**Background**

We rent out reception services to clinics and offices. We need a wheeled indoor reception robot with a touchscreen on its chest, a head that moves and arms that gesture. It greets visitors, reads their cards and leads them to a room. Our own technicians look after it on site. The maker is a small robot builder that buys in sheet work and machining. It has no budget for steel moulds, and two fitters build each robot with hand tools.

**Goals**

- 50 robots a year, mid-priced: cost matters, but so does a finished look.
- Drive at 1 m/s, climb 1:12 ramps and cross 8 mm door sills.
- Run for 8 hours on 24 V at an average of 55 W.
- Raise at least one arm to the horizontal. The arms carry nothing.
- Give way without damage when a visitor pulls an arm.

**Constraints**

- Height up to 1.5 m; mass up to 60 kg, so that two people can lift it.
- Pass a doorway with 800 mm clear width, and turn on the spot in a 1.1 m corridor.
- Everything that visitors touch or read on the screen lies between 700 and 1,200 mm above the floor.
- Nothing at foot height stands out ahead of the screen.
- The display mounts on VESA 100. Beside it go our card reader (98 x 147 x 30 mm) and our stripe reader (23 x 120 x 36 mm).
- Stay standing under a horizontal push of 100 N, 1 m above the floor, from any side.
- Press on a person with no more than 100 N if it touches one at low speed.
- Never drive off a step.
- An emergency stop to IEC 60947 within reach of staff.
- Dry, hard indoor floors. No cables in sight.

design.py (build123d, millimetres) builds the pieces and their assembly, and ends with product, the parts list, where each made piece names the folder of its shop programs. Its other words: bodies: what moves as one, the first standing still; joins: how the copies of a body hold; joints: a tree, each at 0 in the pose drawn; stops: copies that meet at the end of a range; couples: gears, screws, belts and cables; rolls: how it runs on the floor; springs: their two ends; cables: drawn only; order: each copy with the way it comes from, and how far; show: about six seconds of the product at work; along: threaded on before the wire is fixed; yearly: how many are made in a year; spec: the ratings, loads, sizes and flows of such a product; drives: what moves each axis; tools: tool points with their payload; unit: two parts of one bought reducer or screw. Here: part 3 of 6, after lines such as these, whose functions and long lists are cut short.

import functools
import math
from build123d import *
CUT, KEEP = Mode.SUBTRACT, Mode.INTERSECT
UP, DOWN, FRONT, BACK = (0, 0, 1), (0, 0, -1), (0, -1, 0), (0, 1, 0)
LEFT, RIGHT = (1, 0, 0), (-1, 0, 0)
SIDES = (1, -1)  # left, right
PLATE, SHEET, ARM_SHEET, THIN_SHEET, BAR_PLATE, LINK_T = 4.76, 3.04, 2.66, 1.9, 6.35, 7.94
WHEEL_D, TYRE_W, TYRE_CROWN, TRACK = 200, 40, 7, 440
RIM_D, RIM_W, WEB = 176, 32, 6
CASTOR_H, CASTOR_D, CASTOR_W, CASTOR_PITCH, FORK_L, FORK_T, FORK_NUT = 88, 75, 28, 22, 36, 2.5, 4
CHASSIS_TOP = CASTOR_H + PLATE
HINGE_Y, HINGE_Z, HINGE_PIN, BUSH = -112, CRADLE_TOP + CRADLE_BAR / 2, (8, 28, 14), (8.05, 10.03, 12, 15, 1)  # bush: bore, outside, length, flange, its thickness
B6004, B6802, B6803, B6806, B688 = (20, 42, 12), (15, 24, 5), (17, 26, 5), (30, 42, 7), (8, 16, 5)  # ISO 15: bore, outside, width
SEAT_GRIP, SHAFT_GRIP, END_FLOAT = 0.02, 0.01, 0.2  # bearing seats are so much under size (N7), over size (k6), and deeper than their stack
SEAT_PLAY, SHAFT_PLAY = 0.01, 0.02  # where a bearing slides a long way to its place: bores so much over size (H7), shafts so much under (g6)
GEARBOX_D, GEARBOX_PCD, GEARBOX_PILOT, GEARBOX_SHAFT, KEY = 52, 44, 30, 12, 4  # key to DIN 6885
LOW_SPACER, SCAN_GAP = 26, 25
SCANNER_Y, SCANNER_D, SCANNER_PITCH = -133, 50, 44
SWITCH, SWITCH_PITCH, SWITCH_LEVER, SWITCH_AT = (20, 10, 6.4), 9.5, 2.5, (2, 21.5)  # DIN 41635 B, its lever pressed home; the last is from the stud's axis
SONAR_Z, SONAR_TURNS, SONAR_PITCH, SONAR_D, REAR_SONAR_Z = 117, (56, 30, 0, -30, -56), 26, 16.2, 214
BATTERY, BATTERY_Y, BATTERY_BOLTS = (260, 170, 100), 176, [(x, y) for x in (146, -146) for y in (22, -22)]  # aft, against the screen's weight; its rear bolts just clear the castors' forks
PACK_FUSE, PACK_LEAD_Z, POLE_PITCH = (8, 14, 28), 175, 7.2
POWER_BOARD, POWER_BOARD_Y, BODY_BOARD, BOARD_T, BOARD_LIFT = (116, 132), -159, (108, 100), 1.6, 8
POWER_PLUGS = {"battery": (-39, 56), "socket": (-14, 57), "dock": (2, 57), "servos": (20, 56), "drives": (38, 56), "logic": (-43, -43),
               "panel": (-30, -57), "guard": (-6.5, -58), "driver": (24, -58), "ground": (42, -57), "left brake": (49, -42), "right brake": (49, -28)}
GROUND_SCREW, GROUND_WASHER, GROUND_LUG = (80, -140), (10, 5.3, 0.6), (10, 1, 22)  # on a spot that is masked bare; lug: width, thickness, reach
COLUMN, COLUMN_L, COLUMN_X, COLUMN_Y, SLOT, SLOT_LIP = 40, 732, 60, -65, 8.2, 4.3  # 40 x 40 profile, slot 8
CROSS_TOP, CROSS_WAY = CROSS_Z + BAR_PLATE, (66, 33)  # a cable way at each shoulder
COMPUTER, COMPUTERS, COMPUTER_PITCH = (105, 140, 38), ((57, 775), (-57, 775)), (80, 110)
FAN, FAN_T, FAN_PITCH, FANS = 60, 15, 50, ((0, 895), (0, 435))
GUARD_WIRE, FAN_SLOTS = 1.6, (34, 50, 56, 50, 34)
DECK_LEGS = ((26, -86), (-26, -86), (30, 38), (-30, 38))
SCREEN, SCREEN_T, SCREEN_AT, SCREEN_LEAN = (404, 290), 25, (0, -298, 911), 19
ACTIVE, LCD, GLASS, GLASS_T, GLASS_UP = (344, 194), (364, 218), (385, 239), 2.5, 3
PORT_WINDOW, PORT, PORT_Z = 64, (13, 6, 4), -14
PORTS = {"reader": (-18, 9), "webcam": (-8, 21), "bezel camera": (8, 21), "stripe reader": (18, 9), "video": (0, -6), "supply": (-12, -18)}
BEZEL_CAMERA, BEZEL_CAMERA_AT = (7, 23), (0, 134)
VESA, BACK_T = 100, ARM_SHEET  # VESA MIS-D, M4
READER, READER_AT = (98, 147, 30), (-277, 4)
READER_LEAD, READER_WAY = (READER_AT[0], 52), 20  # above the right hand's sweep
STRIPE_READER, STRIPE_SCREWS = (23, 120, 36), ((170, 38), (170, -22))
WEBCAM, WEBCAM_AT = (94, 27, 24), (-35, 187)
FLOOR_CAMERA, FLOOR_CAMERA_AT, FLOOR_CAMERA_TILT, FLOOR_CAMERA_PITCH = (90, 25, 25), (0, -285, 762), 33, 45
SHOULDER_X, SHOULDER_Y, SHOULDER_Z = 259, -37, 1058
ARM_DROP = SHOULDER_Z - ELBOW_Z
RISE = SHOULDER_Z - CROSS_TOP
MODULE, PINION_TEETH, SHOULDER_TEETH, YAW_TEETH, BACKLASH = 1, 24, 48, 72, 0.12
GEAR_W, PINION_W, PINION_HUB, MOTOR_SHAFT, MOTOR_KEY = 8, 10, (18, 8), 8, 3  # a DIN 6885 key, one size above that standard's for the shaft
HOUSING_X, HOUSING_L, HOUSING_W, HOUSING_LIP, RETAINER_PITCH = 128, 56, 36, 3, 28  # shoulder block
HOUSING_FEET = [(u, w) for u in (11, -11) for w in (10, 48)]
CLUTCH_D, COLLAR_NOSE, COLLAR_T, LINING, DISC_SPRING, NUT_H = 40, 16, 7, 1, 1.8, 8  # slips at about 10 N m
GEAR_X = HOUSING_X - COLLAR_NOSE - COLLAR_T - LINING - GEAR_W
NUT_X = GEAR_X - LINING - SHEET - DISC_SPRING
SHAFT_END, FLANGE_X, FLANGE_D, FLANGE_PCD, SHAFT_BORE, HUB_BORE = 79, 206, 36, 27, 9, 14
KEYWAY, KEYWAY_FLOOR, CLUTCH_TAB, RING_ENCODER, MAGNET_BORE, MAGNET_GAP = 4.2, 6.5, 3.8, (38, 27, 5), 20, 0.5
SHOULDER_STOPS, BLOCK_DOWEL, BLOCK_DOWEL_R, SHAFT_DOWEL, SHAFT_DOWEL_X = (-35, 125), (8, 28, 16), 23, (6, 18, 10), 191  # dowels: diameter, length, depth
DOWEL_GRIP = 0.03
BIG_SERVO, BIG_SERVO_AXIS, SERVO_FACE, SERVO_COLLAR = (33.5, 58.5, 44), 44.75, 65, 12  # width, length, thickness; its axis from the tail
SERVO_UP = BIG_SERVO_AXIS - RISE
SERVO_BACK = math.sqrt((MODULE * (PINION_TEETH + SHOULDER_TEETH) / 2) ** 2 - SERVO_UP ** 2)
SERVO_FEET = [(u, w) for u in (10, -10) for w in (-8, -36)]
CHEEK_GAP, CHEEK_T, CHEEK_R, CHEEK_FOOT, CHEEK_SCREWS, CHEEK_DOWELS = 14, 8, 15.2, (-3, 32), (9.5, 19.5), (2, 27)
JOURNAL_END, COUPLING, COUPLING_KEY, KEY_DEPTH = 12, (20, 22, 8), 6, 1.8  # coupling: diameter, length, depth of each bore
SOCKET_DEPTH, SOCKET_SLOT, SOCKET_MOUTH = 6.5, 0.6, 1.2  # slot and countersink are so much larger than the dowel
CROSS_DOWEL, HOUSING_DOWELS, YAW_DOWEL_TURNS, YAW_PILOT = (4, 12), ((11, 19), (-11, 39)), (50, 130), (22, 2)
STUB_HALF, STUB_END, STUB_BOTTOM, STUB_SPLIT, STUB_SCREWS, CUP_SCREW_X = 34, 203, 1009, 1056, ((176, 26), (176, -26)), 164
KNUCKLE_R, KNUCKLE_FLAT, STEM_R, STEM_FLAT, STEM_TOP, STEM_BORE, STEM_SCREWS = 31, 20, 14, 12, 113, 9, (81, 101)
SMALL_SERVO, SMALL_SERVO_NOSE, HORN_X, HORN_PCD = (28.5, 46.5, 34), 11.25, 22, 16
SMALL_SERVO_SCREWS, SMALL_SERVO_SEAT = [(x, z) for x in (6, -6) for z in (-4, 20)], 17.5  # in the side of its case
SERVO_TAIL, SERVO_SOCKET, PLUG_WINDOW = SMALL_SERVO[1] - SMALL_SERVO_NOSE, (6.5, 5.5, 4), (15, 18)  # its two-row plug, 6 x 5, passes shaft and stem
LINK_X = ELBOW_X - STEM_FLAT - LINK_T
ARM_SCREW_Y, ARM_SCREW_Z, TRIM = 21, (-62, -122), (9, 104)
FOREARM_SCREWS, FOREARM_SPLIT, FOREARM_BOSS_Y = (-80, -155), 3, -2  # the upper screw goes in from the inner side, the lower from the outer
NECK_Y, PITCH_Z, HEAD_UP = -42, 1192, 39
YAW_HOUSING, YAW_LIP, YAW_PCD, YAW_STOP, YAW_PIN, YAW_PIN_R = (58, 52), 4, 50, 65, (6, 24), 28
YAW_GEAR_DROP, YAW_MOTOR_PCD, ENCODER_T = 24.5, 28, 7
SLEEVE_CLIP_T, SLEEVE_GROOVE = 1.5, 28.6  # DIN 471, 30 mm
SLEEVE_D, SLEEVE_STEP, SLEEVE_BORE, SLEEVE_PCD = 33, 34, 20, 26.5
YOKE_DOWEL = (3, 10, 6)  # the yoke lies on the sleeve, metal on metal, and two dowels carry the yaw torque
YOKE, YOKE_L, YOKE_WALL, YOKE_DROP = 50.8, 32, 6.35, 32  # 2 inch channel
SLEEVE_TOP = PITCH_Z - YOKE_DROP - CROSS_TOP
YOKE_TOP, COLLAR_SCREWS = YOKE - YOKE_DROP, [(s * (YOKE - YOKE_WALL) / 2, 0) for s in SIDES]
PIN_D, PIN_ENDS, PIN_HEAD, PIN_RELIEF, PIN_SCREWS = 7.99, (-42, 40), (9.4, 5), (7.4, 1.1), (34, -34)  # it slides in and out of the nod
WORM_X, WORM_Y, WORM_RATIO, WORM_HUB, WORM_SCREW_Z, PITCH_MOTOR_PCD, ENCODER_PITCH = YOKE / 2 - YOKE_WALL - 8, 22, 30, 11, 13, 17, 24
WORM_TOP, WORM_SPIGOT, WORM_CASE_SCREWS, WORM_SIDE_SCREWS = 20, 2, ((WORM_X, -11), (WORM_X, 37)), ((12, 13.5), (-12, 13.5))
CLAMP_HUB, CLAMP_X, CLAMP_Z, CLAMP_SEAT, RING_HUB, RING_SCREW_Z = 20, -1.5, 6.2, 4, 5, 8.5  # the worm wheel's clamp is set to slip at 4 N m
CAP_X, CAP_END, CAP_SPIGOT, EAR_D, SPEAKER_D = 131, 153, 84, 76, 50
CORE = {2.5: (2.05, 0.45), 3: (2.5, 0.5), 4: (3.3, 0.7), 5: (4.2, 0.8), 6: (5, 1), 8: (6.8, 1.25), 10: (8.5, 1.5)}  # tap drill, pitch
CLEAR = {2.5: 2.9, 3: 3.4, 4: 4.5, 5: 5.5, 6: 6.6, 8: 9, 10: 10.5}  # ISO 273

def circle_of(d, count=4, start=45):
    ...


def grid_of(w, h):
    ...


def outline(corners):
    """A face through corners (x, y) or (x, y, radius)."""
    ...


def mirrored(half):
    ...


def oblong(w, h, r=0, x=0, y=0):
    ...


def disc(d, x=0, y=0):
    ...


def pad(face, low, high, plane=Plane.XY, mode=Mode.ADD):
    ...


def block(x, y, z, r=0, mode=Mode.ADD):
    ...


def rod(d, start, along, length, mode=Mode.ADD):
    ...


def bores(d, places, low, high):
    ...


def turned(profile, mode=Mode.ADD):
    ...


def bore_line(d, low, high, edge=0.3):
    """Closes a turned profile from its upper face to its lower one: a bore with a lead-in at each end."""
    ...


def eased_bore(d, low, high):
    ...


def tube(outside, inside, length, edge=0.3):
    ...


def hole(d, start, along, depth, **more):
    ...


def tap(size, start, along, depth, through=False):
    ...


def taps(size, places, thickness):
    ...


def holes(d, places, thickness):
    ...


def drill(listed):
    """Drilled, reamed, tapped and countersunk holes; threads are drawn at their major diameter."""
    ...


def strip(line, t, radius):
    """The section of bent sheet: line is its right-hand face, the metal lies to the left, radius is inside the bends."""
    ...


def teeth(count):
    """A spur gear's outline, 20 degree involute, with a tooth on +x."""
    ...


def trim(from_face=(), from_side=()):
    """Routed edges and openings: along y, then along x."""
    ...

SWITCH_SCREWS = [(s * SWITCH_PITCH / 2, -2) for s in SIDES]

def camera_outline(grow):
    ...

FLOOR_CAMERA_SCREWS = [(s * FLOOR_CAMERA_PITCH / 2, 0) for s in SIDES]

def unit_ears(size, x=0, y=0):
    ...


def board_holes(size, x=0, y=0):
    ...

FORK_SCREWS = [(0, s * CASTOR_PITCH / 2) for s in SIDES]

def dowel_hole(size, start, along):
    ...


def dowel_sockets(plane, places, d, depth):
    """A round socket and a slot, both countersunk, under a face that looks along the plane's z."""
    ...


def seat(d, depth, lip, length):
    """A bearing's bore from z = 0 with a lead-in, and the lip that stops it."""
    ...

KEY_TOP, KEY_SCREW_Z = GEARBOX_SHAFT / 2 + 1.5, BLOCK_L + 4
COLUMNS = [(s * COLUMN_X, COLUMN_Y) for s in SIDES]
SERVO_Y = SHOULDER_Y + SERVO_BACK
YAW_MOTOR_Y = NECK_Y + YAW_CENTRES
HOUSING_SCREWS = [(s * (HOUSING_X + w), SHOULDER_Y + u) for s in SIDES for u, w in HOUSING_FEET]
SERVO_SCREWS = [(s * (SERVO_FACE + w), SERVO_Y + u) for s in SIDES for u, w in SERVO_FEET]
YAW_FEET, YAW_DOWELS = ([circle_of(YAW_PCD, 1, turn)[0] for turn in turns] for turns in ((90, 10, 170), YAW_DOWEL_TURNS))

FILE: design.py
MESH_X = GEAR_X + GEAR_W / 2
CHEEKS = {s: [s * MESH_X + u * (CHEEK_GAP + CHEEK_T) / 2 for u in SIDES] for s in SIDES}
CHEEK_FEET = [(x, SERVO_Y + u) for s in SIDES for x in CHEEKS[s] for u in CHEEK_SCREWS]
SHOULDER_DOWELS = [(s * (HOUSING_X + w), SHOULDER_Y + s * u) for s in SIDES for u, w in HOUSING_DOWELS] + [(x, SERVO_Y + u) for s in SIDES for x in CHEEKS[s] for u in CHEEK_DOWELS]
CROSS_DOWELS = SHOULDER_DOWELS + [(x, NECK_Y + y) for x, y in YAW_DOWELS]
YAW_MOTOR_SCREWS = [(x, YAW_MOTOR_Y + y) for x, y in circle_of(YAW_MOTOR_PCD)]
CROSS_WAYS = [(s * CROSS_WAY[0], CROSS_WAY[1]) for s in SIDES]
CUP_SCREWS = [(s * CUP_SCREW_X, SHOULDER_Y) for s in SIDES]
CROSSBAR_HOLES = (holes(CLEAR[4], HOUSING_SCREWS + CHEEK_FEET + [(x, NECK_Y + y) for x, y in YAW_FEET] + list(DECK_LEGS), BAR_PLATE) + holes(CLEAR[3], SERVO_SCREWS + YAW_MOTOR_SCREWS, BAR_PLATE)
                  + taps(4, CUP_SCREWS, BAR_PLATE))


def make_crossbar():
    half, end, r = 118, HOUSING_X + HOUSING_L, YAW_PIN_R
    with BuildPart() as part:
        pad(outline(mirrored([(110, -95, 15), (110, SHOULDER_Y - 19, 6), (end, SHOULDER_Y - 19, 3), (end, SHOULDER_Y + 19, 3), (half, SHOULDER_Y + 19, 5), (half, 48, 15)])), 0, BAR_PLATE)
        bores(CLEAR[8], COLUMNS, 0, BAR_PLATE)
        bores(39.5, [(0, NECK_Y)], 0, BAR_PLATE)
        bores(18, CROSS_WAYS, 0, BAR_PLATE)
        stop = math.radians(YAW_STOP)
        with BuildSketch():
            SlotArc(Edge.make_three_point_arc((-r * math.sin(stop), NECK_Y - r * math.cos(stop)), (0, NECK_Y - r), (r * math.sin(stop), NECK_Y - r * math.cos(stop))), YAW_PIN[0] + 1)
        extrude(amount=BAR_PLATE, mode=CUT)
        bores(CROSS_DOWEL[0] - DOWEL_GRIP, CROSS_DOWELS, 0, BAR_PLATE)
        bores(YAW_PILOT[0], [(0, YAW_MOTOR_Y)], 0, BAR_PLATE)
        drill(CROSSBAR_HOLES)
    return part.part


# ================================================================ shoulder and arm
SHOULDER_BLOCK_OUTLINE = oblong(HOUSING_W, RISE + HOUSING_W / 2, 1, 0, (HOUSING_W / 2 - RISE) / 2)
SHOULDER_BLOCK_LIP, SHOULDER_SEAT = 23, HOUSING_L - HOUSING_LIP + END_FLOAT
RETAINER_SCREWS = grid_of(RETAINER_PITCH, RETAINER_PITCH)
SHOULDER_BLOCK_HOLES = ([tap(4, (u, -RISE, w), BACK, 12) for u, w in HOUSING_FEET] + [tap(3, (u, v, 0), UP, 9) for u, v in RETAINER_SCREWS]
                        + [dowel_hole(BLOCK_DOWEL, (0, -BLOCK_DOWEL_R, HOUSING_L), DOWN)])
BLOCK_SOCKETS = (Plane.XZ.offset(RISE), HOUSING_DOWELS, CROSS_DOWEL[0], SOCKET_DEPTH)


def make_shoulder_block():
    with BuildPart() as part:
        pad(SHOULDER_BLOCK_OUTLINE, 0, HOUSING_L)
        seat(B6803[1] + SEAT_PLAY, SHOULDER_SEAT, SHOULDER_BLOCK_LIP, HOUSING_L)
        dowel_sockets(*BLOCK_SOCKETS)
        drill(SHOULDER_BLOCK_HOLES)
    return part.part


def make_bearing_retainer():
    with BuildPart() as part:
        pad(oblong(HOUSING_W + 2, HOUSING_W + 2, 4), 0, SHEET)
        bores(SHOULDER_BLOCK_LIP, [(0, 0)], 0, SHEET)
        bores(CLEAR[3], RETAINER_SCREWS, 0, SHEET)
    return part.part


SHAFT_SHOULDER = HOUSING_X + HOUSING_L - HOUSING_LIP
SHAFT_THREAD = (16, 1, SHAFT_END, NUT_X + 0.3)  # M16 x 1, from and to
RELIEF, FLANGE_BACK = SHAFT_THREAD[3] + 1.5, HOUSING_X + HOUSING_L + 1.5
SHAFT_PROFILE = [(7.3, SHAFT_END), (8, SHAFT_END + 0.7), (8, SHAFT_THREAD[3]), (7.25, SHAFT_THREAD[3]), (7.25, RELIEF), (8, RELIEF), (8.5, RELIEF + 0.5),
                 (8.5, SHAFT_SHOULDER), (9.75, SHAFT_SHOULDER), (9.75, FLANGE_BACK), (FLANGE_D / 2 - 0.5, FLANGE_BACK), (FLANGE_D / 2, FLANGE_BACK + 0.5), (FLANGE_D / 2, FLANGE_X),
                 (HUB_BORE / 2 - 0.03, FLANGE_X), (HUB_BORE / 2 - 0.03, FLANGE_X + 2.5), (HUB_BORE / 2 - 0.53, FLANGE_X + 3), *bore_line(SHAFT_BORE, SHAFT_END, FLANGE_X + 3, 0.5)]
SHAFT_TURN = sum(SHOULDER_STOPS) / 2  # with the arm hanging, the shaft stands so far from the middle of its travel
DOWEL_SPREAD = SHOULDER_STOPS[1] - SHAFT_TURN + math.degrees(math.asin((BLOCK_DOWEL[0] + SHAFT_DOWEL[0]) / 2 / BLOCK_DOWEL_R))
SHAFT_DOWEL_WAYS = [Vector(FRONT).rotate(Axis.Z, s * DOWEL_SPREAD) for s in SIDES]
SHAFT_HOLES = ([tap(4, (x, y, FLANGE_X), DOWN, 7) for x, y in circle_of(FLANGE_PCD, 4, 0)]
               + [dowel_hole(SHAFT_DOWEL, way * FLANGE_D / 2 + Vector(0, 0, SHAFT_DOWEL_X), -way) for way in SHAFT_DOWEL_WAYS])
KEYWAY_ENDS = (SHAFT_END - 5, HOUSING_X - COLLAR_NOSE - 0.5)
KEYWAY_OUTLINE = oblong(KEYWAY, KEYWAY_ENDS[1] - KEYWAY_ENDS[0], 2.05, 0, sum(KEYWAY_ENDS) / 2)


def make_shoulder_shaft():
    with BuildPart() as part:
        turned(SHAFT_PROFILE)
        pad(KEYWAY_OUTLINE, -10, -KEYWAY_FLOOR, Plane.XZ, CUT)  # for the collar's screw and the washer's tab
        drill(SHAFT_HOLES)
    return part.part


SHOULDER_SPACER_L = HOUSING_L - HOUSING_LIP - 2 * B6803[2]
SHOULDER_SPACER_PROFILE = tube(19.8, 17.5, SHOULDER_SPACER_L, 0.2)


def make_shoulder_spacer():
    with BuildPart() as part:
        turned(SHOULDER_SPACER_PROFILE)
    return part.part


SLIP_BORE = 17.1
COLLAR_L, MAGNET_W, MAGNET_SEAT_R = COLLAR_T + COLLAR_NOSE, RING_ENCODER[2] - 2 * MAGNET_GAP, (MAGNET_BORE - 0.05) / 2
MAGNET_STEP = COLLAR_L - SHEET - MAGNET_GAP - MAGNET_W  # the encoder's ring is bonded against it, on the bench
COLLAR_PROFILE = [(CLUTCH_D / 2 - 0.5, 0), (CLUTCH_D / 2, 0.5), (CLUTCH_D / 2, COLLAR_T - 0.5), (CLUTCH_D / 2 - 0.5, COLLAR_T), (12, COLLAR_T), (12, MAGNET_STEP), (MAGNET_SEAT_R, MAGNET_STEP),
                  (MAGNET_SEAT_R, COLLAR_L - 1), (MAGNET_SEAT_R - 0.3, COLLAR_L), *bore_line(SLIP_BORE, 0, COLLAR_L)]
COLLAR_HOLES = [tap(4, (0, CLUTCH_D / 2, COLLAR_T / 2), FRONT, (CLUTCH_D - SLIP_BORE) / 2 + 0.5, True)]


def make_clutch_collar():
    with BuildPart() as part:
        turned(COLLAR_PROFILE)
        drill(COLLAR_HOLES)
    return part.part


def make_clutch_washer():
    with BuildPart() as part:
        with BuildSketch() as sketch:
            Circle(CLUTCH_D / 2)
            Circle(SLIP_BORE / 2 + 0.15, mode=CUT)
            add(oblong(CLUTCH_TAB, 4, 0, 0, KEYWAY_FLOOR + 2.3))  # the tab keeps the nut from being turned by a slipping gear
            fillet([v for v in sketch.vertices() if v.Y > KEYWAY_FLOOR], 0.3)
        extrude(amount=SHEET)
    return part.part


def tip_radius(count):
    return MODULE * (count / 2 + 1)


SHOULDER_GEAR_PROFILE = [(tip_radius(SHOULDER_TEETH), 0), (tip_radius(SHOULDER_TEETH), GEAR_W), *bore_line(SLIP_BORE, 0, GEAR_W)]


def make_shoulder_gear():
    with BuildPart() as part:
        pad(teeth(SHOULDER_TEETH), 0, GEAR_W)
        eased_bore(SLIP_BORE, 0, GEAR_W)
    return part.part


PINION_L = PINION_W + PINION_HUB[1]
PINION_PROFILE = [(tip_radius(PINION_TEETH), 0), (tip_radius(PINION_TEETH), PINION_W), (PINION_HUB[0] / 2, PINION_W), (PINION_HUB[0] / 2, PINION_L), *bore_line(MOTOR_SHAFT, 0, PINION_L)]
PINION_SCREW_Z = PINION_W + PINION_HUB[1] / 2
PINION_HOLES = [{**tap(4, (0, PINION_HUB[0] / 2, PINION_SCREW_Z), FRONT, 6, True), "depth": 9.5}]
PINION_KEYWAY = MOTOR_SHAFT / 2 + 1.4


def make_pinion():
    with BuildPart() as part:
        pad(teeth(PINION_TEETH), 0, PINION_W)
        rod(PINION_HUB[0], (0, 0, PINION_W), UP, PINION_HUB[1])
        eased_bore(MOTOR_SHAFT, 0, PINION_L)
        block((0, PINION_KEYWAY), (-MOTOR_KEY / 2, MOTOR_KEY / 2), (0, PINION_L), mode=CUT)
        drill(PINION_HOLES)
    return part.part


JOURNAL_R, JOURNAL_START = (B6802[0] + SHAFT_GRIP) / 2, (CHEEK_GAP - END_FLOAT) / 2 - 1
SHOULDER_PINION_HALF = [(tip_radius(PINION_TEETH), PINION_W / 2), (8.75, PINION_W / 2), (8.75, JOURNAL_START), (JOURNAL_R, JOURNAL_START), (JOURNAL_R, JOURNAL_END - 0.5), (JOURNAL_R - 0.5, JOURNAL_END)]
PINION_STUB_R, PINION_STUB_END = (MOTOR_SHAFT - SHAFT_PLAY) / 2, END_FLOAT - JOURNAL_END - COUPLING[2]
SHOULDER_PINION_PROFILE = [(PINION_STUB_R - 0.3, PINION_STUB_END), (PINION_STUB_R, PINION_STUB_END + 0.3), (PINION_STUB_R, -JOURNAL_END),
                           *((r, -z) for r, z in SHOULDER_PINION_HALF[::-1]), *SHOULDER_PINION_HALF, (0, JOURNAL_END), (0, PINION_STUB_END)]
KEY_FLOOR, STUB_KEYWAY = MOTOR_SHAFT / 2 - KEY_DEPTH, oblong(MOTOR_KEY, 11, 1.2, 0, -JOURNAL_END - 5.8)


def make_shoulder_pinion():
    with BuildPart() as part:
        turned(SHOULDER_PINION_PROFILE)
        pad(disc(4 * tip_radius(PINION_TEETH)) - teeth(PINION_TEETH), -PINION_W / 2, PINION_W / 2, mode=CUT)
        pad(STUB_KEYWAY, KEY_FLOOR, MOTOR_SHAFT, Plane.YZ, CUT)
    return part.part


CHEEK_LEAN = SERVO_UP / SERVO_BACK  # its front edge stands square to the line of centres, clear of the clutch
CHEEK_OUTLINE = outline([(CHEEK_FOOT[0], -BIG_SERVO_AXIS), (CHEEK_FOOT[1], -BIG_SERVO_AXIS), (CHEEK_FOOT[1], 14 - BIG_SERVO_AXIS, 6), (12, CHEEK_R, 14),
                         (CHEEK_FOOT[0] - CHEEK_LEAN * (BIG_SERVO_AXIS + CHEEK_R), CHEEK_R, 14)])
CHEEK_HOLES = [tap(4, (u, -BIG_SERVO_AXIS, CHEEK_T / 2), BACK, 12) for u in CHEEK_SCREWS]
CHEEK_SOCKETS = (Plane.XZ.offset(BIG_SERVO_AXIS), [(u, CHEEK_T / 2) for u in CHEEK_DOWELS], CROSS_DOWEL[0], SOCKET_DEPTH)


def make_pinion_cheek():
    with BuildPart() as part:
        pad(CHEEK_OUTLINE, 0, CHEEK_T)
        eased_bore(B6802[1] + SEAT_PLAY, 0, CHEEK_T)
        dowel_sockets(*CHEEK_SOCKETS)
        drill(CHEEK_HOLES)
    return part.part


HUB_L = LINK_X - FLANGE_X
HUB_PROFILE = tube(FLANGE_D, HUB_BORE, HUB_L, 0.5)
HUB_HOLES = holes(CLEAR[4], circle_of(FLANGE_PCD), HUB_L)


def make_shoulder_hub():
    with BuildPart() as part:
        turned(HUB_PROFILE)
        drill(HUB_HOLES)
    return part.part


ARM_LINK_HOLES = (holes(CLEAR[4], circle_of(FLANGE_PCD) + [(0, z - ARM_DROP) for z in STEM_SCREWS], LINK_T)
                  + holes(3.8, [(s * ARM_SCREW_Y, z) for s in SIDES for z in ARM_SCREW_Z], LINK_T))

def make_arm_link():
    with BuildPart() as part:
        pad(outline(mirrored([(12, STEM_SCREWS[0] - ARM_DROP - 8, 5), (28, -130, 10), (28, -50, 20), (21, 21, 18)])), 0, LINK_T)
        bores(12, [(0, 0)], 0, LINK_T)
        block((-9, 9), (-112, -42), (0, LINK_T), 8, CUT)
        drill(ARM_LINK_HOLES)
    return part.part


KNUCKLE_BORE_Z = -math.sqrt(KNUCKLE_R ** 2 - (STEM_BORE / 2) ** 2)
ELBOW_PROFILE = [(STEM_BORE / 2, KNUCKLE_BORE_Z), (KNUCKLE_R, 0, -KNUCKLE_R), (KNUCKLE_R, 12), (STEM_R, 56, -75), (STEM_R, STEM_TOP - 1), (STEM_R - 1, STEM_TOP), (STEM_BORE / 2, STEM_TOP)]
SERVO_POCKET = oblong(SMALL_SERVO[0] + 0.4, SMALL_SERVO[1] + 0.4, 4.2, -0.2, SMALL_SERVO[1] / 2 - SMALL_SERVO_NOSE)
STEM_FLAT_Z = STEM_SCREWS[0] - 10
ELBOW_HOLES = [{**tap(4, (s * STEM_FLAT, 0, z), (-s, 0, 0), STEM_FLAT - STEM_BORE / 2 + 1, True), "depth": 12} for s in SIDES for z in STEM_SCREWS]
SERVO_COUNTERBORE = 5
PLUG_WINDOW_OUTLINE = oblong(*PLUG_WINDOW, 4.2, 0, SERVO_TAIL + PLUG_WINDOW[1] / 2 - 1.25)


def make_elbow_link():
    with BuildPart() as part:
        turned(ELBOW_PROFILE)
        for s in SIDES:
            block((s * KNUCKLE_FLAT, s * 40), (-40, 40), (-40, 60), mode=CUT)
            block((s * STEM_FLAT, s * 40), (-40, 40), (STEM_FLAT_Z, STEM_TOP + 1), mode=CUT)
        pad(SERVO_POCKET, -40, 40, Plane.YZ, CUT)
        pad(PLUG_WINDOW_OUTLINE, -40, 0, Plane.XZ, CUT)  # from behind, to push the plug into the seated servo
        for x, z in SMALL_SERVO_SCREWS:
            rod(SERVO_COUNTERBORE, (x, SMALL_SERVO_SEAT, z), BACK, 20, CUT)
            rod(CLEAR[2.5], (x, 0, z), BACK, 20, CUT)
        drill(ELBOW_HOLES)
    return part.part


CHANNEL_LEG, CHANNEL_BACK, CHANNEL_TOP, EAR_R = 13, 17, -38, 11.8
CHANNEL_LINE = [(HORN_X + THIN_SHEET, -CHANNEL_LEG), (HORN_X + THIN_SHEET, CHANNEL_BACK), (-HORN_X - THIN_SHEET, CHANNEL_BACK), (-HORN_X - THIN_SHEET, -CHANNEL_LEG)]


def make_forearm_link():
    with BuildPart() as part:
        pad(strip(CHANNEL_LINE, THIN_SHEET, 2), FOREARM_SCREWS[-1] - 12, CHANNEL_TOP)
        for s in SIDES:
            pad(outline([(-CHANNEL_LEG, CHANNEL_TOP), (EAR_R - 1, CHANNEL_TOP), (EAR_R - 1, -20), (EAR_R, -12), (EAR_R, EAR_R, EAR_R - 0.5), (-EAR_R, EAR_R, EAR_R - 0.5), (-EAR_R, -12)]),
                *sorted((s * HORN_X, s * (HORN_X + THIN_SHEET))), Plane.YZ)
        trim(from_side=[*(disc(CLEAR[2.5], y, z) for y, z in circle_of(HORN_PCD)), *(disc(10.4, FOREARM_BOSS_Y, z) for z in FOREARM_SCREWS)])
    return part.part


# ================================================================ neck
YAW_SEAT = YAW_HOUSING[1] - YAW_LIP
YAW_HOUSING_PROFILE = [(B6806[1] / 2 + 0.5, 0), (YAW_HOUSING[0] / 2 - 0.3, 0), (YAW_HOUSING[0] / 2, 0.3), (YAW_HOUSING[0] / 2, YAW_HOUSING[1] - 0.5), (YAW_HOUSING[0] / 2 - 0.5, YAW_HOUSING[1]),
                       (19.3, YAW_HOUSING[1]), (19, YAW_HOUSING[1] - 0.3), (19, YAW_SEAT + END_FLOAT), ((B6806[1] + SEAT_PLAY) / 2, YAW_SEAT + END_FLOAT), ((B6806[1] + SEAT_PLAY) / 2, 0.5)]
YAW_ENCODER_SCREWS = circle_of(YAW_PCD, 2, 0)
YAW_HOUSING_HOLES = [tap(4, (x, y, 0), UP, 9) for x, y in YAW_FEET] + [tap(3, (x, y, YAW_HOUSING[1]), DOWN, 8) for x, y in YAW_ENCODER_SCREWS]
YAW_SOCKETS = (Plane((0, 0, 0), x_dir=RIGHT, z_dir=DOWN), YAW_DOWELS, CROSS_DOWEL[0], SOCKET_DEPTH)


def make_yaw_housing():
    with BuildPart() as part:
        turned(YAW_HOUSING_PROFILE)
        dowel_sockets(*YAW_SOCKETS)
        drill(YAW_HOUSING_HOLES)
    return part.part


SLEEVE_R, SLEEVE_SEAT_R, SLEEVE_SEAT_Z = (B6806[0] - SHAFT_PLAY) / 2, (B6806[0] + SHAFT_GRIP) / 2, YAW_SEAT - B6806[2] - 1  # only the upper bearing is tight on it
YAW_MAGNET_Z = YAW_HOUSING[1] + MAGNET_GAP  # the step that the encoder's ring is bonded against
SLEEVE_PROFILE = [(14.5, -YAW_GEAR_DROP), (SLEEVE_R, 0.5 - YAW_GEAR_DROP), (SLEEVE_R, -SLEEVE_CLIP_T - 0.1), (SLEEVE_GROOVE / 2, -SLEEVE_CLIP_T - 0.1), (SLEEVE_GROOVE / 2, 0), (SLEEVE_R, 0),
                  (SLEEVE_R, SLEEVE_SEAT_Z - 1), (SLEEVE_SEAT_R, SLEEVE_SEAT_Z), (SLEEVE_SEAT_R, YAW_SEAT), (SLEEVE_STEP / 2, YAW_SEAT), (SLEEVE_STEP / 2, YAW_MAGNET_Z),
                  (SLEEVE_D / 2, YAW_MAGNET_Z), (SLEEVE_D / 2, SLEEVE_TOP - 0.5), (SLEEVE_D / 2 - 0.5, SLEEVE_TOP), *bore_line(SLEEVE_BORE, -YAW_GEAR_DROP, SLEEVE_TOP)]
YAW_HUB, YAW_HUB_L = 41, 8.5
YAW_SCREW_Z = GEAR_W + 4
YOKE_DOWELS = circle_of(SLEEVE_PCD, 2, 0)
SLEEVE_HOLES = ([tap(3, (x, y, SLEEVE_TOP), DOWN, 9) for x, y in circle_of(SLEEVE_PCD)] + [tap(4, (SLEEVE_R, 0, YAW_SCREW_Z - YAW_GEAR_DROP), RIGHT, 5.5, True)]
                + [dowel_hole(YOKE_DOWEL, (x, y, SLEEVE_TOP), DOWN) for x, y in YOKE_DOWELS])


def make_neck_sleeve():
    with BuildPart() as part:
        turned(SLEEVE_PROFILE)
        drill(SLEEVE_HOLES)
    return part.part


YAW_SPACER_L = YAW_SEAT - 2 * B6806[2]
YAW_SPACER_PROFILE = tube(33.5, 30.2, YAW_SPACER_L)


def make_yaw_spacer():
    with BuildPart() as part:
        turned(YAW_SPACER_PROFILE)
    return part.part


YAW_GEAR_BORE = B6806[0] + SEAT_PLAY
YAW_GEAR_PROFILE = [(tip_radius(YAW_TEETH), 0), (tip_radius(YAW_TEETH), GEAR_W), (YAW_HUB / 2, GEAR_W), (YAW_HUB / 2, GEAR_W + YAW_HUB_L), *bore_line(YAW_GEAR_BORE, 0, GEAR_W + YAW_HUB_L)]
YAW_GEAR_HOLES = [dowel_hole((*YAW_PIN, GEAR_W + 2), (0, -YAW_PIN_R, GEAR_W), DOWN), hole(4.1, (YAW_HUB / 2, 0, YAW_SCREW_Z), RIGHT, 8)]


def make_yaw_gear():
    with BuildPart() as part:
        pad(teeth(YAW_TEETH), 0, GEAR_W)
        rod(YAW_HUB, (0, 0, GEAR_W), UP, YAW_HUB_L)
        eased_bore(YAW_GEAR_BORE, 0, GEAR_W + YAW_HUB_L)
        drill(YAW_GEAR_HOLES)
    return part.part


YOKE_OUTLINE = mirrored([(YOKE / 2 - YOKE_WALL, YOKE_WALL - YOKE_DROP), (YOKE / 2 - YOKE_WALL, YOKE_TOP), (YOKE / 2, YOKE_TOP), (YOKE / 2, -YOKE_DROP)])
YOKE_HOLES = ([hole(15.5, (YOKE / 2, 0, 0), RIGHT, YOKE + 7, ream=B688[1] - SEAT_GRIP / 2, countersink=B688[1] + 0.6)]
              + [hole(d, (x, y, -YOKE_DROP), UP, YOKE_WALL + d / 2) for d, x, y in [(16, 0, 0), *((CLEAR[3], x, y) for x, y in circle_of(SLEEVE_PCD))]]
              + [hole(CLEAR[2.5], (-YOKE / 2, s * ENCODER_PITCH / 2, 0), LEFT, YOKE_WALL + 2) for s in SIDES] + [hole(CLEAR[3], (YOKE / 2, y, z), RIGHT, YOKE_WALL + 2) for y, z in WORM_SIDE_SCREWS]
              + [tap(3, (x, y, -YOKE_DROP), UP, 7) for x, y in COLLAR_SCREWS])
YOKE_SOCKETS = (Plane((0, 0, -YOKE_DROP), x_dir=RIGHT, z_dir=DOWN), YOKE_DOWELS, YOKE_DOWEL[0], YOKE_WALL + 0.5)


def make_neck_yoke():
    with BuildPart() as part:
        pad(outline(YOKE_OUTLINE), -YOKE_L / 2, YOKE_L / 2, Plane.XZ)
        dowel_sockets(*YOKE_SOCKETS)
        drill(YOKE_HOLES)
    return part.part


def pin_profile(d):
    (tip, neck), head, top = PIN_ENDS, PIN_HEAD[0] / 2, PIN_ENDS[1] + PIN_HEAD[1]
    return [(0, tip), (PIN_D / 2 - 0.8, tip), (d / 2, tip + 0.8 + (d - PIN_D) / 2), (d / 2, neck - PIN_RELIEF[1]), (PIN_RELIEF[0] / 2, neck - PIN_RELIEF[1]), (PIN_RELIEF[0] / 2, neck),
            (head, neck), (head, top - 0.5), (head - 0.5, top), (0, top)]


RING_SCREW_X = YOKE_WALL - YOKE / 2 + 0.5 + RING_SCREW_Z
PIN_HOLES = [*(tap(3, (0, PIN_D / 2, x), FRONT, PIN_D, True) for x in PIN_SCREWS),
             hole(2, (0, PIN_HEAD[0] / 2, PIN_ENDS[1] + PIN_HEAD[1] / 2), FRONT, PIN_HEAD[0] + 2),  # in line with the threads, to turn and pull it by
             hole(3.2, (0, PIN_D / 2, RING_SCREW_X), FRONT, 1)]  # for the tip of the encoder ring's screw


def make_nod_pin():
    with BuildPart() as part:
        turned(pin_profile(PIN_D))
        drill(PIN_HOLES)
    return part.part


PITCH_MOTOR_SCREWS = [(WORM_X + x, WORM_Y + y) for x, y in circle_of(PITCH_MOTOR_PCD, 2, 0)]
PITCH_PLATE_HOLES = holes(CLEAR[2.5], PITCH_MOTOR_SCREWS, SHEET) + holes(CLEAR[3], WORM_CASE_SCREWS, SHEET)


def make_pitch_plate():
    with BuildPart() as part:
        pad(oblong(25, 58, 4, WORM_X, 13), 0, SHEET)
        bores(7, [(WORM_X, WORM_Y)], 0, SHEET)
        drill(PITCH_PLATE_HOLES)
    return part.part


def bare_board(size):
    with BuildPart() as part:
        pad(oblong(*size, 2), 0, BOARD_T)
        bores(3.2, board_holes(size), 0, BOARD_T)
    return part.part


def make_power_board():
    return bare_board(POWER_BOARD)


def make_body_board():
    return bare_board(BODY_BOARD)


# ================================================================ bought parts
HEADS = {"ISO4762": {2.5: (4.5, 2.5, 2), 3: (5.5, 3, 2.5), 4: (7, 4, 3), 5: (8.5, 5, 4), 6: (10, 6, 5), 8: (13, 8, 6)},
         "ISO7380": {2.5: (4.7, 1.4, 1.5), 3: (5.7, 1.65, 2), 4: (7.6, 2.2, 2.5), 5: (9.5, 2.75, 3), 6: (10.5, 3.3, 4)},
         "ISO10642": {4: (8.96, 2.48, 2.5), 5: (11.2, 3.1, 3)}, "ISO4026": {3: (3, 0, 1.5), 4: (4, 0, 2), 5: (5, 0, 2.5)},
         "TAPPING": {2.2: (4.2, 1.8, 0), 2.9: (5.5, 2.4, 0), 3.5: (6.6, 2.9, 0), 4.2: (8, 3.5, 0)}}  # head diameter, height, key


def hexagon(across):
    return outline(circle_of(across / math.cos(math.pi / 6), 6, 0))


@functools.cache
def screw(name):
    kind, size = name.split()
    d, length = map(float, size.lstrip("M").split("x"))
    head, high, key = HEADS[kind][d]
    r, h, top = d / 2, head / 2, high * (kind not in ("ISO10642", "ISO4026"))
    tip = [(0, -length), (0.1 * d, -length), (r, 0.8 * d - length)] if kind == "TAPPING" else [(0, -length), (0.38 * d, -length), (r, 0.12 * d - length)]
    crown = {"ISO4762": [(r, 0), (h, 0), (h, 0.9 * high), (h - 0.1 * high, high)], "ISO7380": [(r, 0), (h, 0), (h, 0.15 * high), (0.45 * h, high, -head * 0.7)],
             "ISO10642": [(r, -high), (h, 0)], "ISO4026": [(r, 0)], "TAPPING": [(r, 0), (h, 0), (h, 0.55 * high), (0.65 * h, high)]}[kind]
    with BuildPart() as part:
        turned(tip + crown + [(0, top)])
        for recess in [hexagon(key)] if key else [oblong(0.5 * head, 0.18 * d), oblong(0.18 * d, 0.5 * head)]:
            pad(recess, top - 0.55 * (high or d * 0.8), top, mode=CUT)
    return part.part


def revolved(profile):
    with BuildPart() as part:
        turned(profile)
    return part.part


def washer(outside, inside, thickness):
    return revolved([(inside / 2, 0), (outside / 2, 0), (outside / 2, thickness), (inside / 2, thickness)])


def dowel(d, length):
    return revolved([(0, 0), (0.4 * d, 0), (d / 2, 0.1 * d), (d / 2, length - 0.1 * d), (0.4 * d, length), (0, length)])


def insert(d, length):
    return revolved([(d / 2, -length), (d / 2 + 0.5, -length), (d / 2 + 0.5, 0), (d / 2, 0)])


def clinch_nut(d, shank, body):
    return revolved([(d / 2, -0.9), (shank / 2, -0.9), (shank / 2, 0), (body / 2, 0), (body / 2, 2), (d / 2, 2)])


def grommet(hole_d, plate):
    r = hole_d / 2
    return revolved([(r - 1.5, -1.2), (r + 0.9, -1.2), (r + 0.9, 0), (r, 0), (r, plate), (r + 2, plate), (r + 2, plate + 1.5), (r - 1.5, plate + 1.5)])


def nut(d, across, high, insert=0):
    with BuildPart() as part:
        pad(hexagon(across), 0, high)
        turned([(0, 0), (across / 2, 0), (across * 0.6, across * 0.06), (across * 0.6, high - across * 0.06), (across / 2, high), (0, high)], KEEP)
        if insert:
            rod(across * 0.9, (0, 0, high), UP, insert)
        bores(d, [(0, 0)], 0, high + insert)
    return part.part


def inner_ring(size):
    bore, outside, width = size
    return washer(bore + 0.32 * (outside - bore), bore, width)


def outer_ring(size, flange=0):
    bore, outside, width = size
    i, r = (bore + 0.32 * (outside - bore)) / 2 + 0.22, outside / 2
    top = [(r, width - flange), (r + 1, width - flange), (r + 1, width)] if flange else [(r, width - 0.3), (r - 0.3, width)]
    return revolved([(i, 0), (r - 0.3, 0), (r, 0.3), *top, (i, width)])


def ball_track(size, play=0):
    """What the balls sweep; they locate a ring that slides in its seat."""
    bore, outside, width = size
    return Pos(0, 0, width / 2) * Solid.make_torus((bore + outside) / 4, 0.3 * (outside - bore) / 2 + play)


def make_cradle_bush():
    bore, outside, length, flange, thick = BUSH
    return revolved([(bore / 2, -thick), (flange / 2, -thick), (flange / 2, 0), (outside / 2, 0), (outside / 2, length - thick), (bore / 2, length - thick)])


def circlip(outside, groove, thickness):
    with BuildPart() as part:
        pad(disc(outside, (groove - outside) / 8), 0, thickness)
        bores(groove, [(0, 0)], 0, thickness)
        block((0, outside), (-1.5, 1.5), (0, thickness), mode=CUT)
    return part.part


def female(d, places, start, end, pitch=None):
    return [{"male": False, "d": d, "pitch": pitch or CORE[d][1], "from": [x, y, start], "to": [x, y, end]} for x, y in places]


def female_along(d, places, way, depth):
    return [{"male": False, "d": d, "pitch": CORE[d][1], "from": list(p), "to": list(Vector(p) + Vector(way) * depth)} for p in places]


def male(d, pitch, start, end):
    return [{"male": True, "d": d, "pitch": pitch, "from": [0, 0, start], "to": [0, 0, end]}]


def make_drive_motor():
    with BuildPart() as part:  # pilot, gearbox, motor, brake and encoder; its face is z = 0
        turned([(GEARBOX_SHAFT / 2 + 0.3, -10), (GEARBOX_SHAFT / 2 + 0.3, 1.5), (GEARBOX_PILOT / 2, 1.5), (GEARBOX_PILOT / 2, 0), (GEARBOX_D / 2, 0), (GEARBOX_D / 2, -60), (24, -60), (24, -63),
                (GEARBOX_D / 2, -63), (GEARBOX_D / 2, -116), (24, -116), (24, -143), (21, -143), (21, -160), (0, -160), (0, -10)])
        bores(4, circle_of(GEARBOX_PCD), -10, 0)
    return part.part


def make_drive_motor_shaft():
    with BuildPart() as part:
        turned([(0, -10), (GEARBOX_SHAFT / 2 - 0.01, -10), (GEARBOX_SHAFT / 2 - 0.01, 41.5), (GEARBOX_SHAFT / 2 - 0.5, 42), (0, 42)])
        block((3, KEY_TOP), (-KEY / 2 + 0.01, KEY / 2 - 0.01), (12, 40))
    return part.part


def make_tyre():
    edge, w = WHEEL_D / 2 - TYRE_CROWN, TYRE_W / 2
    return revolved([(RIM_D / 2 + 0.03, -w), (edge, -w), (edge, w, -(w ** 2 + TYRE_CROWN ** 2) / (2 * TYRE_CROWN)), (RIM_D / 2 + 0.03, w)])


def make_castor_fork():
    axle, half = CASTOR_D / 2 - CASTOR_H, CASTOR_W / 2 + END_FLOAT + FORK_T
    with BuildPart() as part:
        pad(strip(mirrored([(half, axle - 10), (half, 0)]), FORK_T, 2), -FORK_L / 2, FORK_L / 2, Plane.XZ)
        pad(outline(mirrored([(10, axle - 10, 8), (FORK_L / 2, -10), (FORK_L / 2, 1)])), -half, half, Plane.YZ, KEEP)
        rod(8, (-half, 0, axle), LEFT, 2 * half)
        for x, y in FORK_SCREWS:
            rod(9, (x, y, -FORK_T), DOWN, FORK_NUT)
        bores(5, FORK_SCREWS, -FORK_T - FORK_NUT, 0)
    return part.part


def make_castor_wheel():
    r, count, row, thick, half = CASTOR_D / 2, 6, 6.5, 6, 11
    end = math.sqrt(r ** 2 - half ** 2) - r + thick
    roller = revolved([(0, -half), (end, -half), (end, half, -r), (0, half)])
    with BuildPart() as part:  # two rows of rollers let it run sideways; they are drawn fast to the hub
        rod(2 * (r - thick), (0, 0, -row), UP, 2 * row)
        rod(20, (0, 0, -CASTOR_W / 2), UP, CASTOR_W)
        add([Rot(0, 0, 180 * k / count) * Pos(r - thick, 0, row * (-1) ** k) * Rot(90, 0, 0) * Rot(0, 0, 45) * roller for k in range(2 * count)])
        bores(8.1, [(0, 0)], -CASTOR_W / 2, CASTOR_W / 2)
    return part.part


def make_bumper_switch():
    length, high, thick = SWITCH
    with BuildPart() as part:  # its lever is drawn as the washer holds it down, 1.5 past the point where it lets go, and doesn't move
        pad(oblong(length, high, 0.5), 0, thick)
        pad(outline([(-8, high / 2), (7, high / 2), (9.5, high / 2 + SWITCH_LEVER), (8, high / 2 + SWITCH_LEVER)]), 1.2, thick - 1.2)
        bores(2.4, SWITCH_SCREWS, 0, thick)
    return part.part


def make_ground_lug():
    width, thick, reach = GROUND_LUG
    with BuildPart() as part:
        pad(disc(width) + oblong(6, reach / 2, 0, 0, -reach / 4), 0, thick)
        rod(7, (0, -reach, 3.3), BACK, reach / 2 + 2)
        bores(GROUND_WASHER[1], [(0, 0)], 0, thick)
    return part.part


def make_battery():
    x, z = POWER_PLUGS["battery"][0] + POLE_PITCH / 2, PACK_LEAD_Z - CHASSIS_TOP - THIN_SHEET
    with BuildPart() as part:
        pad(oblong(*BATTERY[:2], 6), 0, BATTERY[2])
        pad(oblong(PACK_FUSE[0], PACK_FUSE[2], 2, x, z), BATTERY[1] / 2, BATTERY[1] / 2 + PACK_FUSE[1], Plane.XZ)  # the fuse on its plus terminal
    return part.part


def make_coupling():
    d, length, depth = COUPLING
    with BuildPart() as part:  # its two hubs and the sliding disc between them are drawn as one
        rod(d, (0, 0, 0), UP, length)
        pad(disc(d + 1) - disc(d - 1), depth, length - depth, mode=CUT)
        for low in (0, length - depth):
            bores(MOTOR_SHAFT, [(0, 0)], low, low + depth)
            block((0, PINION_KEYWAY), (-MOTOR_KEY / 2, MOTOR_KEY / 2), (low, low + depth), mode=CUT)
    return part.part


def box_unit(size, r=3):
    with BuildPart() as part:
        pad(oblong(*size[:2], r), 0, size[2])
    return part.part


def eared_unit(size):
    with BuildPart() as part:
        pad(oblong(*size[:2], 2), 0, size[2])
        pad(oblong(size[0] + 18, min(size[1], 12), 2), 0, 2)
        bores(CLEAR[3], unit_ears(size), 0, 2)
    return part.part


def make_computer():
    with BuildPart() as part:
        pad(oblong(*COMPUTER[:2], 4), 0, COMPUTER[2])
        for k in range(-4, 5):
            block((k * 10 - 2.5, k * 10 + 2.5), (-80, 80), (COMPUTER[2] - 7, COMPUTER[2]), mode=CUT)
        bores(4, grid_of(*COMPUTER_PITCH), 0, 8)
    return part.part


def make_fan():
    with BuildPart() as part:
        pad(oblong(FAN, FAN, 4), 0, FAN_T)
        bores(FAN - 4, [(0, 0)], 0, FAN_T)
        bores(CLEAR[4], grid_of(FAN_PITCH, FAN_PITCH), 0, FAN_T)
        rod(24, (0, 0, 1), UP, FAN_T - 2)
        block((-FAN / 2, FAN / 2), (-2, 2), (1, 3))
        block((-2, 2), (-FAN / 2, FAN / 2), (1, 3))
    return part.part


def make_fan_guard():
    with BuildPart() as part:
        for d in (FAN - 4, FAN - 18, FAN - 32, FAN - 46):
            pad(disc(d + GUARD_WIRE) - disc(d - GUARD_WIRE), 0, GUARD_WIRE)
        for x, y in grid_of(FAN_PITCH, FAN_PITCH):
            pad(Rot(0, 0, 45 if x * y > 0 else -45) * oblong(FAN_PITCH * math.sqrt(2), GUARD_WIRE), 0, GUARD_WIRE)
            rod(8, (x, y, 0), UP, GUARD_WIRE)
        bores(CLEAR[4], grid_of(FAN_PITCH, FAN_PITCH), 0, GUARD_WIRE)
    return part.part


def make_scanner():
    with BuildPart() as part:
        pad(oblong(56, 56, 6), 0, LOW_SPACER - 1)
        turned([(0, 20), (SCANNER_D / 2, 20), (SCANNER_D / 2, 50), (SCANNER_D / 2 - 2, 52), (0, 52)])
        bores(3, grid_of(SCANNER_PITCH, SCANNER_PITCH), 0, 7)
    return part.part


def make_sonar():
    with BuildPart() as part:
        block((-22, 22), (-10, 10), (-18, -14), 2)
        for s in SIDES:
            rod(SONAR_D, (s * SONAR_PITCH / 2, 0, -14), UP, 14)
            bores(SONAR_D - 4, [(s * SONAR_PITCH / 2, 0)], -1, 0)
    return part.part


def panel_part(d, head, high, depth):
    """A switch or socket for a panel: its bezel stands on z = 0."""
    return revolved([(0, -depth), (d / 2 - 1, -depth), (d / 2 - 1, -14), (d / 2, -14), (d / 2, 0), (head / 2, 0), (head / 2 - 1, high), (d / 2 - 3, high), (d / 2 - 3, high - 0.6), (0, high - 0.6)])


def make_stop_button():
    return revolved([(0, -45), (10, -45), (10, -14), (11, -14), (11, 0), (15, 0), (15, 7), (9, 7), (9, 14), (20, 14), (20, 21), (0, 26, -50)])


def make_slot_nut():
    with BuildPart() as part:
        block((-6.5, 6.5), (-11, 11), (-SLOT_LIP - 5, -SLOT_LIP))
        block((-3.9, 3.9), (-11, 11), (-SLOT_LIP, -1))
        add(Pos(0, 7, -10.5) * Solid.make_sphere(2))  # its sprung ball presses on the slot's floor, so it stays where it is pushed
        bores(5, [(0, 0)], -SLOT_LIP - 5, 0)
    return part.part


def flatted_shaft(d, low, high):
    with BuildPart() as part:
        rod(d - 0.02, (0, 0, low), UP, high - low)
        block((d / 2 - 0.5, d), (-d, d), (3, high), mode=CUT)
    return part.part


def keyed_shaft(low, high, collar=0, key=15):
    with BuildPart() as part:
        if collar:  # its shoulder behind the case's own bearing
            rod(collar, (0, 0, low), UP, 2)
        rod(MOTOR_SHAFT - 0.02, (0, 0, low), UP, high - low)
        block((2, PINION_KEYWAY - 0.2), (0.01 - MOTOR_KEY / 2, MOTOR_KEY / 2 - 0.01), (high - 1 - key, high - 1))
    return part.part


def gearmotor(d, length, shaft, screws, size, pilot=None):
    """Its face is z = 0, its shaft points up."""
    with BuildPart() as part:
        turned([(shaft / 2 + 0.2, -6), (shaft / 2 + 0.2, 0), (d / 2, 0), (d / 2, -0.45 * length), (d / 2 - 0.7, -0.45 * length), (d / 2 - 0.7, -length), (0, -length), (0, -6)])
        if pilot:
            pad(disc(pilot[0] - SHAFT_PLAY) - disc(shaft + 0.4), 0, pilot[1])
        bores(size, screws, -6, 0)
    return part.part


COUPLING_X = MESH_X - JOURNAL_END - COUPLING[1]
SERVO_SHAFT_L = COUPLING_X + COUPLING[2] - END_FLOAT - SERVO_FACE
SERVO_FOOT_HOLES = [(u, -BIG_SERVO_AXIS, w) for u, w in SERVO_FEET]


def make_shoulder_servo():
    with BuildPart() as part:
        pad(oblong(*BIG_SERVO[:2], 2, 0, BIG_SERVO[1] / 2 - BIG_SERVO_AXIS), -BIG_SERVO[2], 0)
        bores(MOTOR_SHAFT + 0.4, [(0, 0)], -6, 0)
        bores(SERVO_COLLAR + 0.4, [(0, 0)], -6.1, -3.9)
        for p in SERVO_FOOT_HOLES:
            rod(3, p, BACK, 7, CUT)
    return part.part


def make_shoulder_encoder():
    side, bore, high = RING_ENCODER
    with BuildPart() as part:
        pad(oblong(side, side, 4), 0, high)
        bores(bore, [(0, 0)], 0, high)
        bores(CLEAR[3], RETAINER_SCREWS, 0, high)
    return part.part


SERVO_SIDE_HOLES = [(x, SMALL_SERVO[0] / 2, z) for x, z in SMALL_SERVO_SCREWS]


def make_elbow_servo():
    with BuildPart() as part:
        pad(oblong(*SMALL_SERVO[:2], 4.5, 0, SMALL_SERVO[1] / 2 - SMALL_SERVO_NOSE), -SMALL_SERVO[2] / 2, SMALL_SERVO[2] / 2, Plane.YZ)
        rod(8.2, (-20, 0, 0), LEFT, 40, CUT)
        pad(oblong(*SERVO_SOCKET[:2]), SERVO_TAIL - SERVO_SOCKET[2], SERVO_TAIL, mode=CUT)
        for p in SERVO_SIDE_HOLES:
            rod(2.5, p, FRONT, 4, CUT)
    return part.part


HORN_HOLES = {s: [(s * HORN_X, y, z) for y, z in circle_of(HORN_PCD)] for s in SIDES}


def make_elbow_horn():
    with BuildPart() as part:  # horn and idler, on one axis
        rod(8, (-HORN_X, 0, 0), LEFT, 2 * HORN_X)
        for s in SIDES:
            rod(20.5, (s * HORN_X, 0, 0), (-s, 0, 0), HORN_X - SMALL_SERVO[2] / 2 - 0.1)
            for p in HORN_HOLES[s]:
                rod(2.5, p, (-s, 0, 0), 5, CUT)
    return part.part


def make_yaw_encoder():
    with BuildPart() as part:
        pad(disc(YAW_HOUSING[0]), 0, ENCODER_T)
        bores(39, [(0, 0)], 0, ENCODER_T)
        bores(CLEAR[3], YAW_ENCODER_SCREWS, 0, ENCODER_T)
    return part.part


PITCH_ENCODER_SCREWS = circle_of(ENCODER_PITCH, 2, 0)


def make_pitch_encoder():
    with BuildPart() as part:
        pad(disc(30), 0, ENCODER_T)
        bores(14, [(0, 0)], 0, ENCODER_T)
        bores(2.5, PITCH_ENCODER_SCREWS, 0, 6)
    return part.part


def make_pitch_encoder_ring():
    with BuildPart() as part:
        pad(disc(13) - disc(B688[0]), 0, ENCODER_T - 1 + RING_HUB)
        rod(3, (0, 0, RING_SCREW_Z), LEFT, 7, CUT)
    return part.part


WORM_FACE = WORM_X + 8
WORM_SIDE_HOLES = [(WORM_FACE, y, z) for y, z in WORM_SIDE_SCREWS]


def make_worm_case():
    with BuildPart() as part:  # its spigot enters the yoke's bearing bore; the worm's bearings aren't drawn
        pad(outline([(-17, WORM_TOP), (-17, -17, 16), (41, -17, 10), (41, WORM_TOP)]), WORM_X - 8, WORM_FACE, Plane.YZ)
        rod(B688[1] - 2 * SHAFT_PLAY, (WORM_FACE, 0, 0), LEFT, WORM_SPIGOT)
        for d, start, length in ((30.2, WORM_X - 4.3, 8.6), (16.4, 0, WORM_X), (B688[0] + 1, 0, YOKE)):
            rod(d, (start, 0, 0), LEFT, length, CUT)
        bores(14, [(WORM_X, WORM_Y)], -10.3, WORM_TOP)
        block((0, 2 * WORM_X), (WORM_Y - 3, WORM_Y + 3), (WORM_TOP - 1.8, WORM_TOP), mode=CUT)
        rod(4, (WORM_X, WORM_Y, WORM_SCREW_Z), LEFT, 9, CUT)
        bores(3, WORM_CASE_SCREWS, WORM_TOP - 6, WORM_TOP)
        for p in WORM_SIDE_HOLES:
            rod(3, p, RIGHT, 6.2, CUT)
    return part.part


CLAMP_THREAD = (-CLAMP_Z, -0.5, CLAMP_X)


def make_worm_wheel():
    r, hub, start, end = B688[0] / 2, CLAMP_HUB / 2, CLAMP_X - 3.5, CLAMP_X + 4.2
    with BuildPart() as part:  # along the nod pin, which carries it; its teeth aren't drawn
        turned([(r, start), (hub, start), (hub, end), (8, end), (8, WORM_X - 4), (14.8, WORM_X - 4), (14.8, WORM_X + 4), (r, WORM_X + 4)])
        block((-hub, 0), (-0.5, 0.5), (start, end), mode=CUT)
        block((-hub, 0), (0, hub), (end - 0.8, end), mode=CUT)
        rod(3, CLAMP_THREAD, FRONT, hub, CUT)
        rod(CLEAR[3], (-CLAMP_Z, 0, CLAMP_X), BACK, hub, CUT)
        rod(6, (-CLAMP_Z, CLAMP_SEAT, CLAMP_X), BACK, hub, CUT)
    return part.part


def make_worm():
    with BuildPart() as part:
        turned([(2, -10), (6.8, -10), (6.8, 9), (WORM_HUB / 2, 9), (WORM_HUB / 2, 16.5), (2, 16.5)])
        rod(3, (0, 0, WORM_SCREW_Z), LEFT, 6, CUT)
    return part.part


def make_speaker():
    return revolved([(0, -18), (12, -18), (12, -9), (SPEAKER_D / 2, -3), (SPEAKER_D / 2, 0), (SPEAKER_D / 2 - 4, 0), (6, -6), (0, -4)])


def make_face_camera():
    with BuildPart() as part:
        pad(camera_outline(0), -22, -1)
        bores(7, [(-14, 0), (14, 0)], -2, -1)
    return part.part


def make_floor_camera():
    with BuildPart() as part:
        pad(oblong(*FLOOR_CAMERA[:2], 12), -FLOOR_CAMERA[2], 0)
        bores(9, [(u, 0) for u in (25, 0, -25)], -1, 0)
        bores(3, FLOOR_CAMERA_SCREWS, -FLOOR_CAMERA[2], 5 - FLOOR_CAMERA[2])
    return part.part


def make_touch_glass():
    with BuildPart() as part:
        pad(oblong(*GLASS, 6, 0, GLASS_UP), -GLASS_T, 0)
        pad(oblong(*ACTIVE), -GLASS_T, 0, mode=CUT)
    return part.part


def make_display():
    with BuildPart() as part:
        pad(oblong(*LCD, 5, 0, GLASS_UP), PORT_Z, -GLASS_T)
        pad(oblong(*ACTIVE), -GLASS_T, 0)
        for place in PORTS.values():
            pad(oblong(*PORT[:2], 1, *place), PORT_Z, PORT_Z + PORT[2], mode=CUT)
    return part.part


READER_EYE = (22, 46)


def make_card_reader():
    with BuildPart() as part:
        pad(oblong(*READER[:2], 12), 0, READER[2])
        fillet(part.edges().group_by(Axis.Z)[-1], 4)
        block((READER_EYE[0] - 11, READER_EYE[0] + 11), (READER_EYE[1] - 8, READER_EYE[1] + 8), (READER[2] - 2, READER[2]), 4, CUT)
        bores(4, [(READER_EYE[0] - 29, READER_EYE[1])], READER[2] - 1, READER[2])
        bores(4, grid_of(40, 90), 0, 8)
        pad(oblong(*PORT[:2], 1, 0, READER_LEAD[1] - READER_AT[1]), 0, PORT[2], mode=CUT)
    return part.part


def make_stripe_reader():
    x, back = SCREEN[0] / 2 + 0.5, -SCREEN_T - BACK_T
    with BuildPart() as part:
        pad(oblong(STRIPE_READER[1], STRIPE_READER[2], 8, 8, back - 1), x, x + STRIPE_READER[0], Plane.YZ)
        fillet(part.edges().group_by(Axis.X)[-1], 5)
        block((x + 12, x + 14), (-70, 80), (back - 4, 0), mode=CUT)  # card slot
        block((STRIPE_SCREWS[0][0] - 10, x + 1), (-34, 50), (back - 4, back), 3)
        bores(CLEAR[4], STRIPE_SCREWS, back - 4, back)
    return part.part


def make_webcam():
    with BuildPart() as part:
        pad(oblong(*WEBCAM[:2], 13), -WEBCAM[2], 0)
        fillet(part.edges().group_by(Axis.Z)[-1], 3)
        bores(14, [(0, 0)], -3, 0)
    return part.part


def make_bezel_camera():
    r, length = BEZEL_CAMERA[0] / 2, BEZEL_CAMERA[1]
    return revolved([(0, -length), (r, -length), (r, 0), (r - 1, 0), (r - 1.3, -0.8), (0, -0.2, -5)])


def make_webcam_clip():
    top, back = SCREEN[1] / 2, -SCREEN_T - BACK_T
    with BuildPart() as part:
        pad(outline([(top - 5, 0), (top - 5, 2.5), (top + 6, 2.5, 2), (top + 9, -6), (WEBCAM_AT[1] - WEBCAM[1] / 2, -8), (WEBCAM_AT[1] - WEBCAM[1] / 2, -24), (top + 8, back - 4, 3),
                     (top - 25, back - 4), (top - 25, back), (top, back), (top, 0)]), -28, 28, Plane.YZ)
    return part.part


def make_disc_spring():
    return revolved([(8.15, 0), (15.75, DISC_SPRING - 1.25), (15.75, DISC_SPRING), (8.15, 1.25)])

# ================================================================ where each copy lies, what holds it, and the order of assembly
PLACES, BODIES, JOINS, GROUPS = {}, {"base": []}, [], []
HAND = {1: "left", -1: "right"}
SCREW_NAMES = {"ISO4762": "Cap screw", "ISO7380": "Button screw", "ISO10642": "Countersunk screw", "ISO4026": "Set screw", "TAPPING": "Tapping screw"}
HERE = Location()


def fit(name, *places, body="base"):
    """Enters copies of a piece, and gives their names."""
    known = PLACES.setdefault(name, [])
    names = [f"{name}-{len(known) + k + 1}" for k in range(len(places))]
    known += places
    BODIES.setdefault(body, []).extend(names)
    return names


def join(how, these, those):
    JOINS.extend([a, b, how] for a in these for b in those)
    return these

def first(names):
    return [{"put": names}]
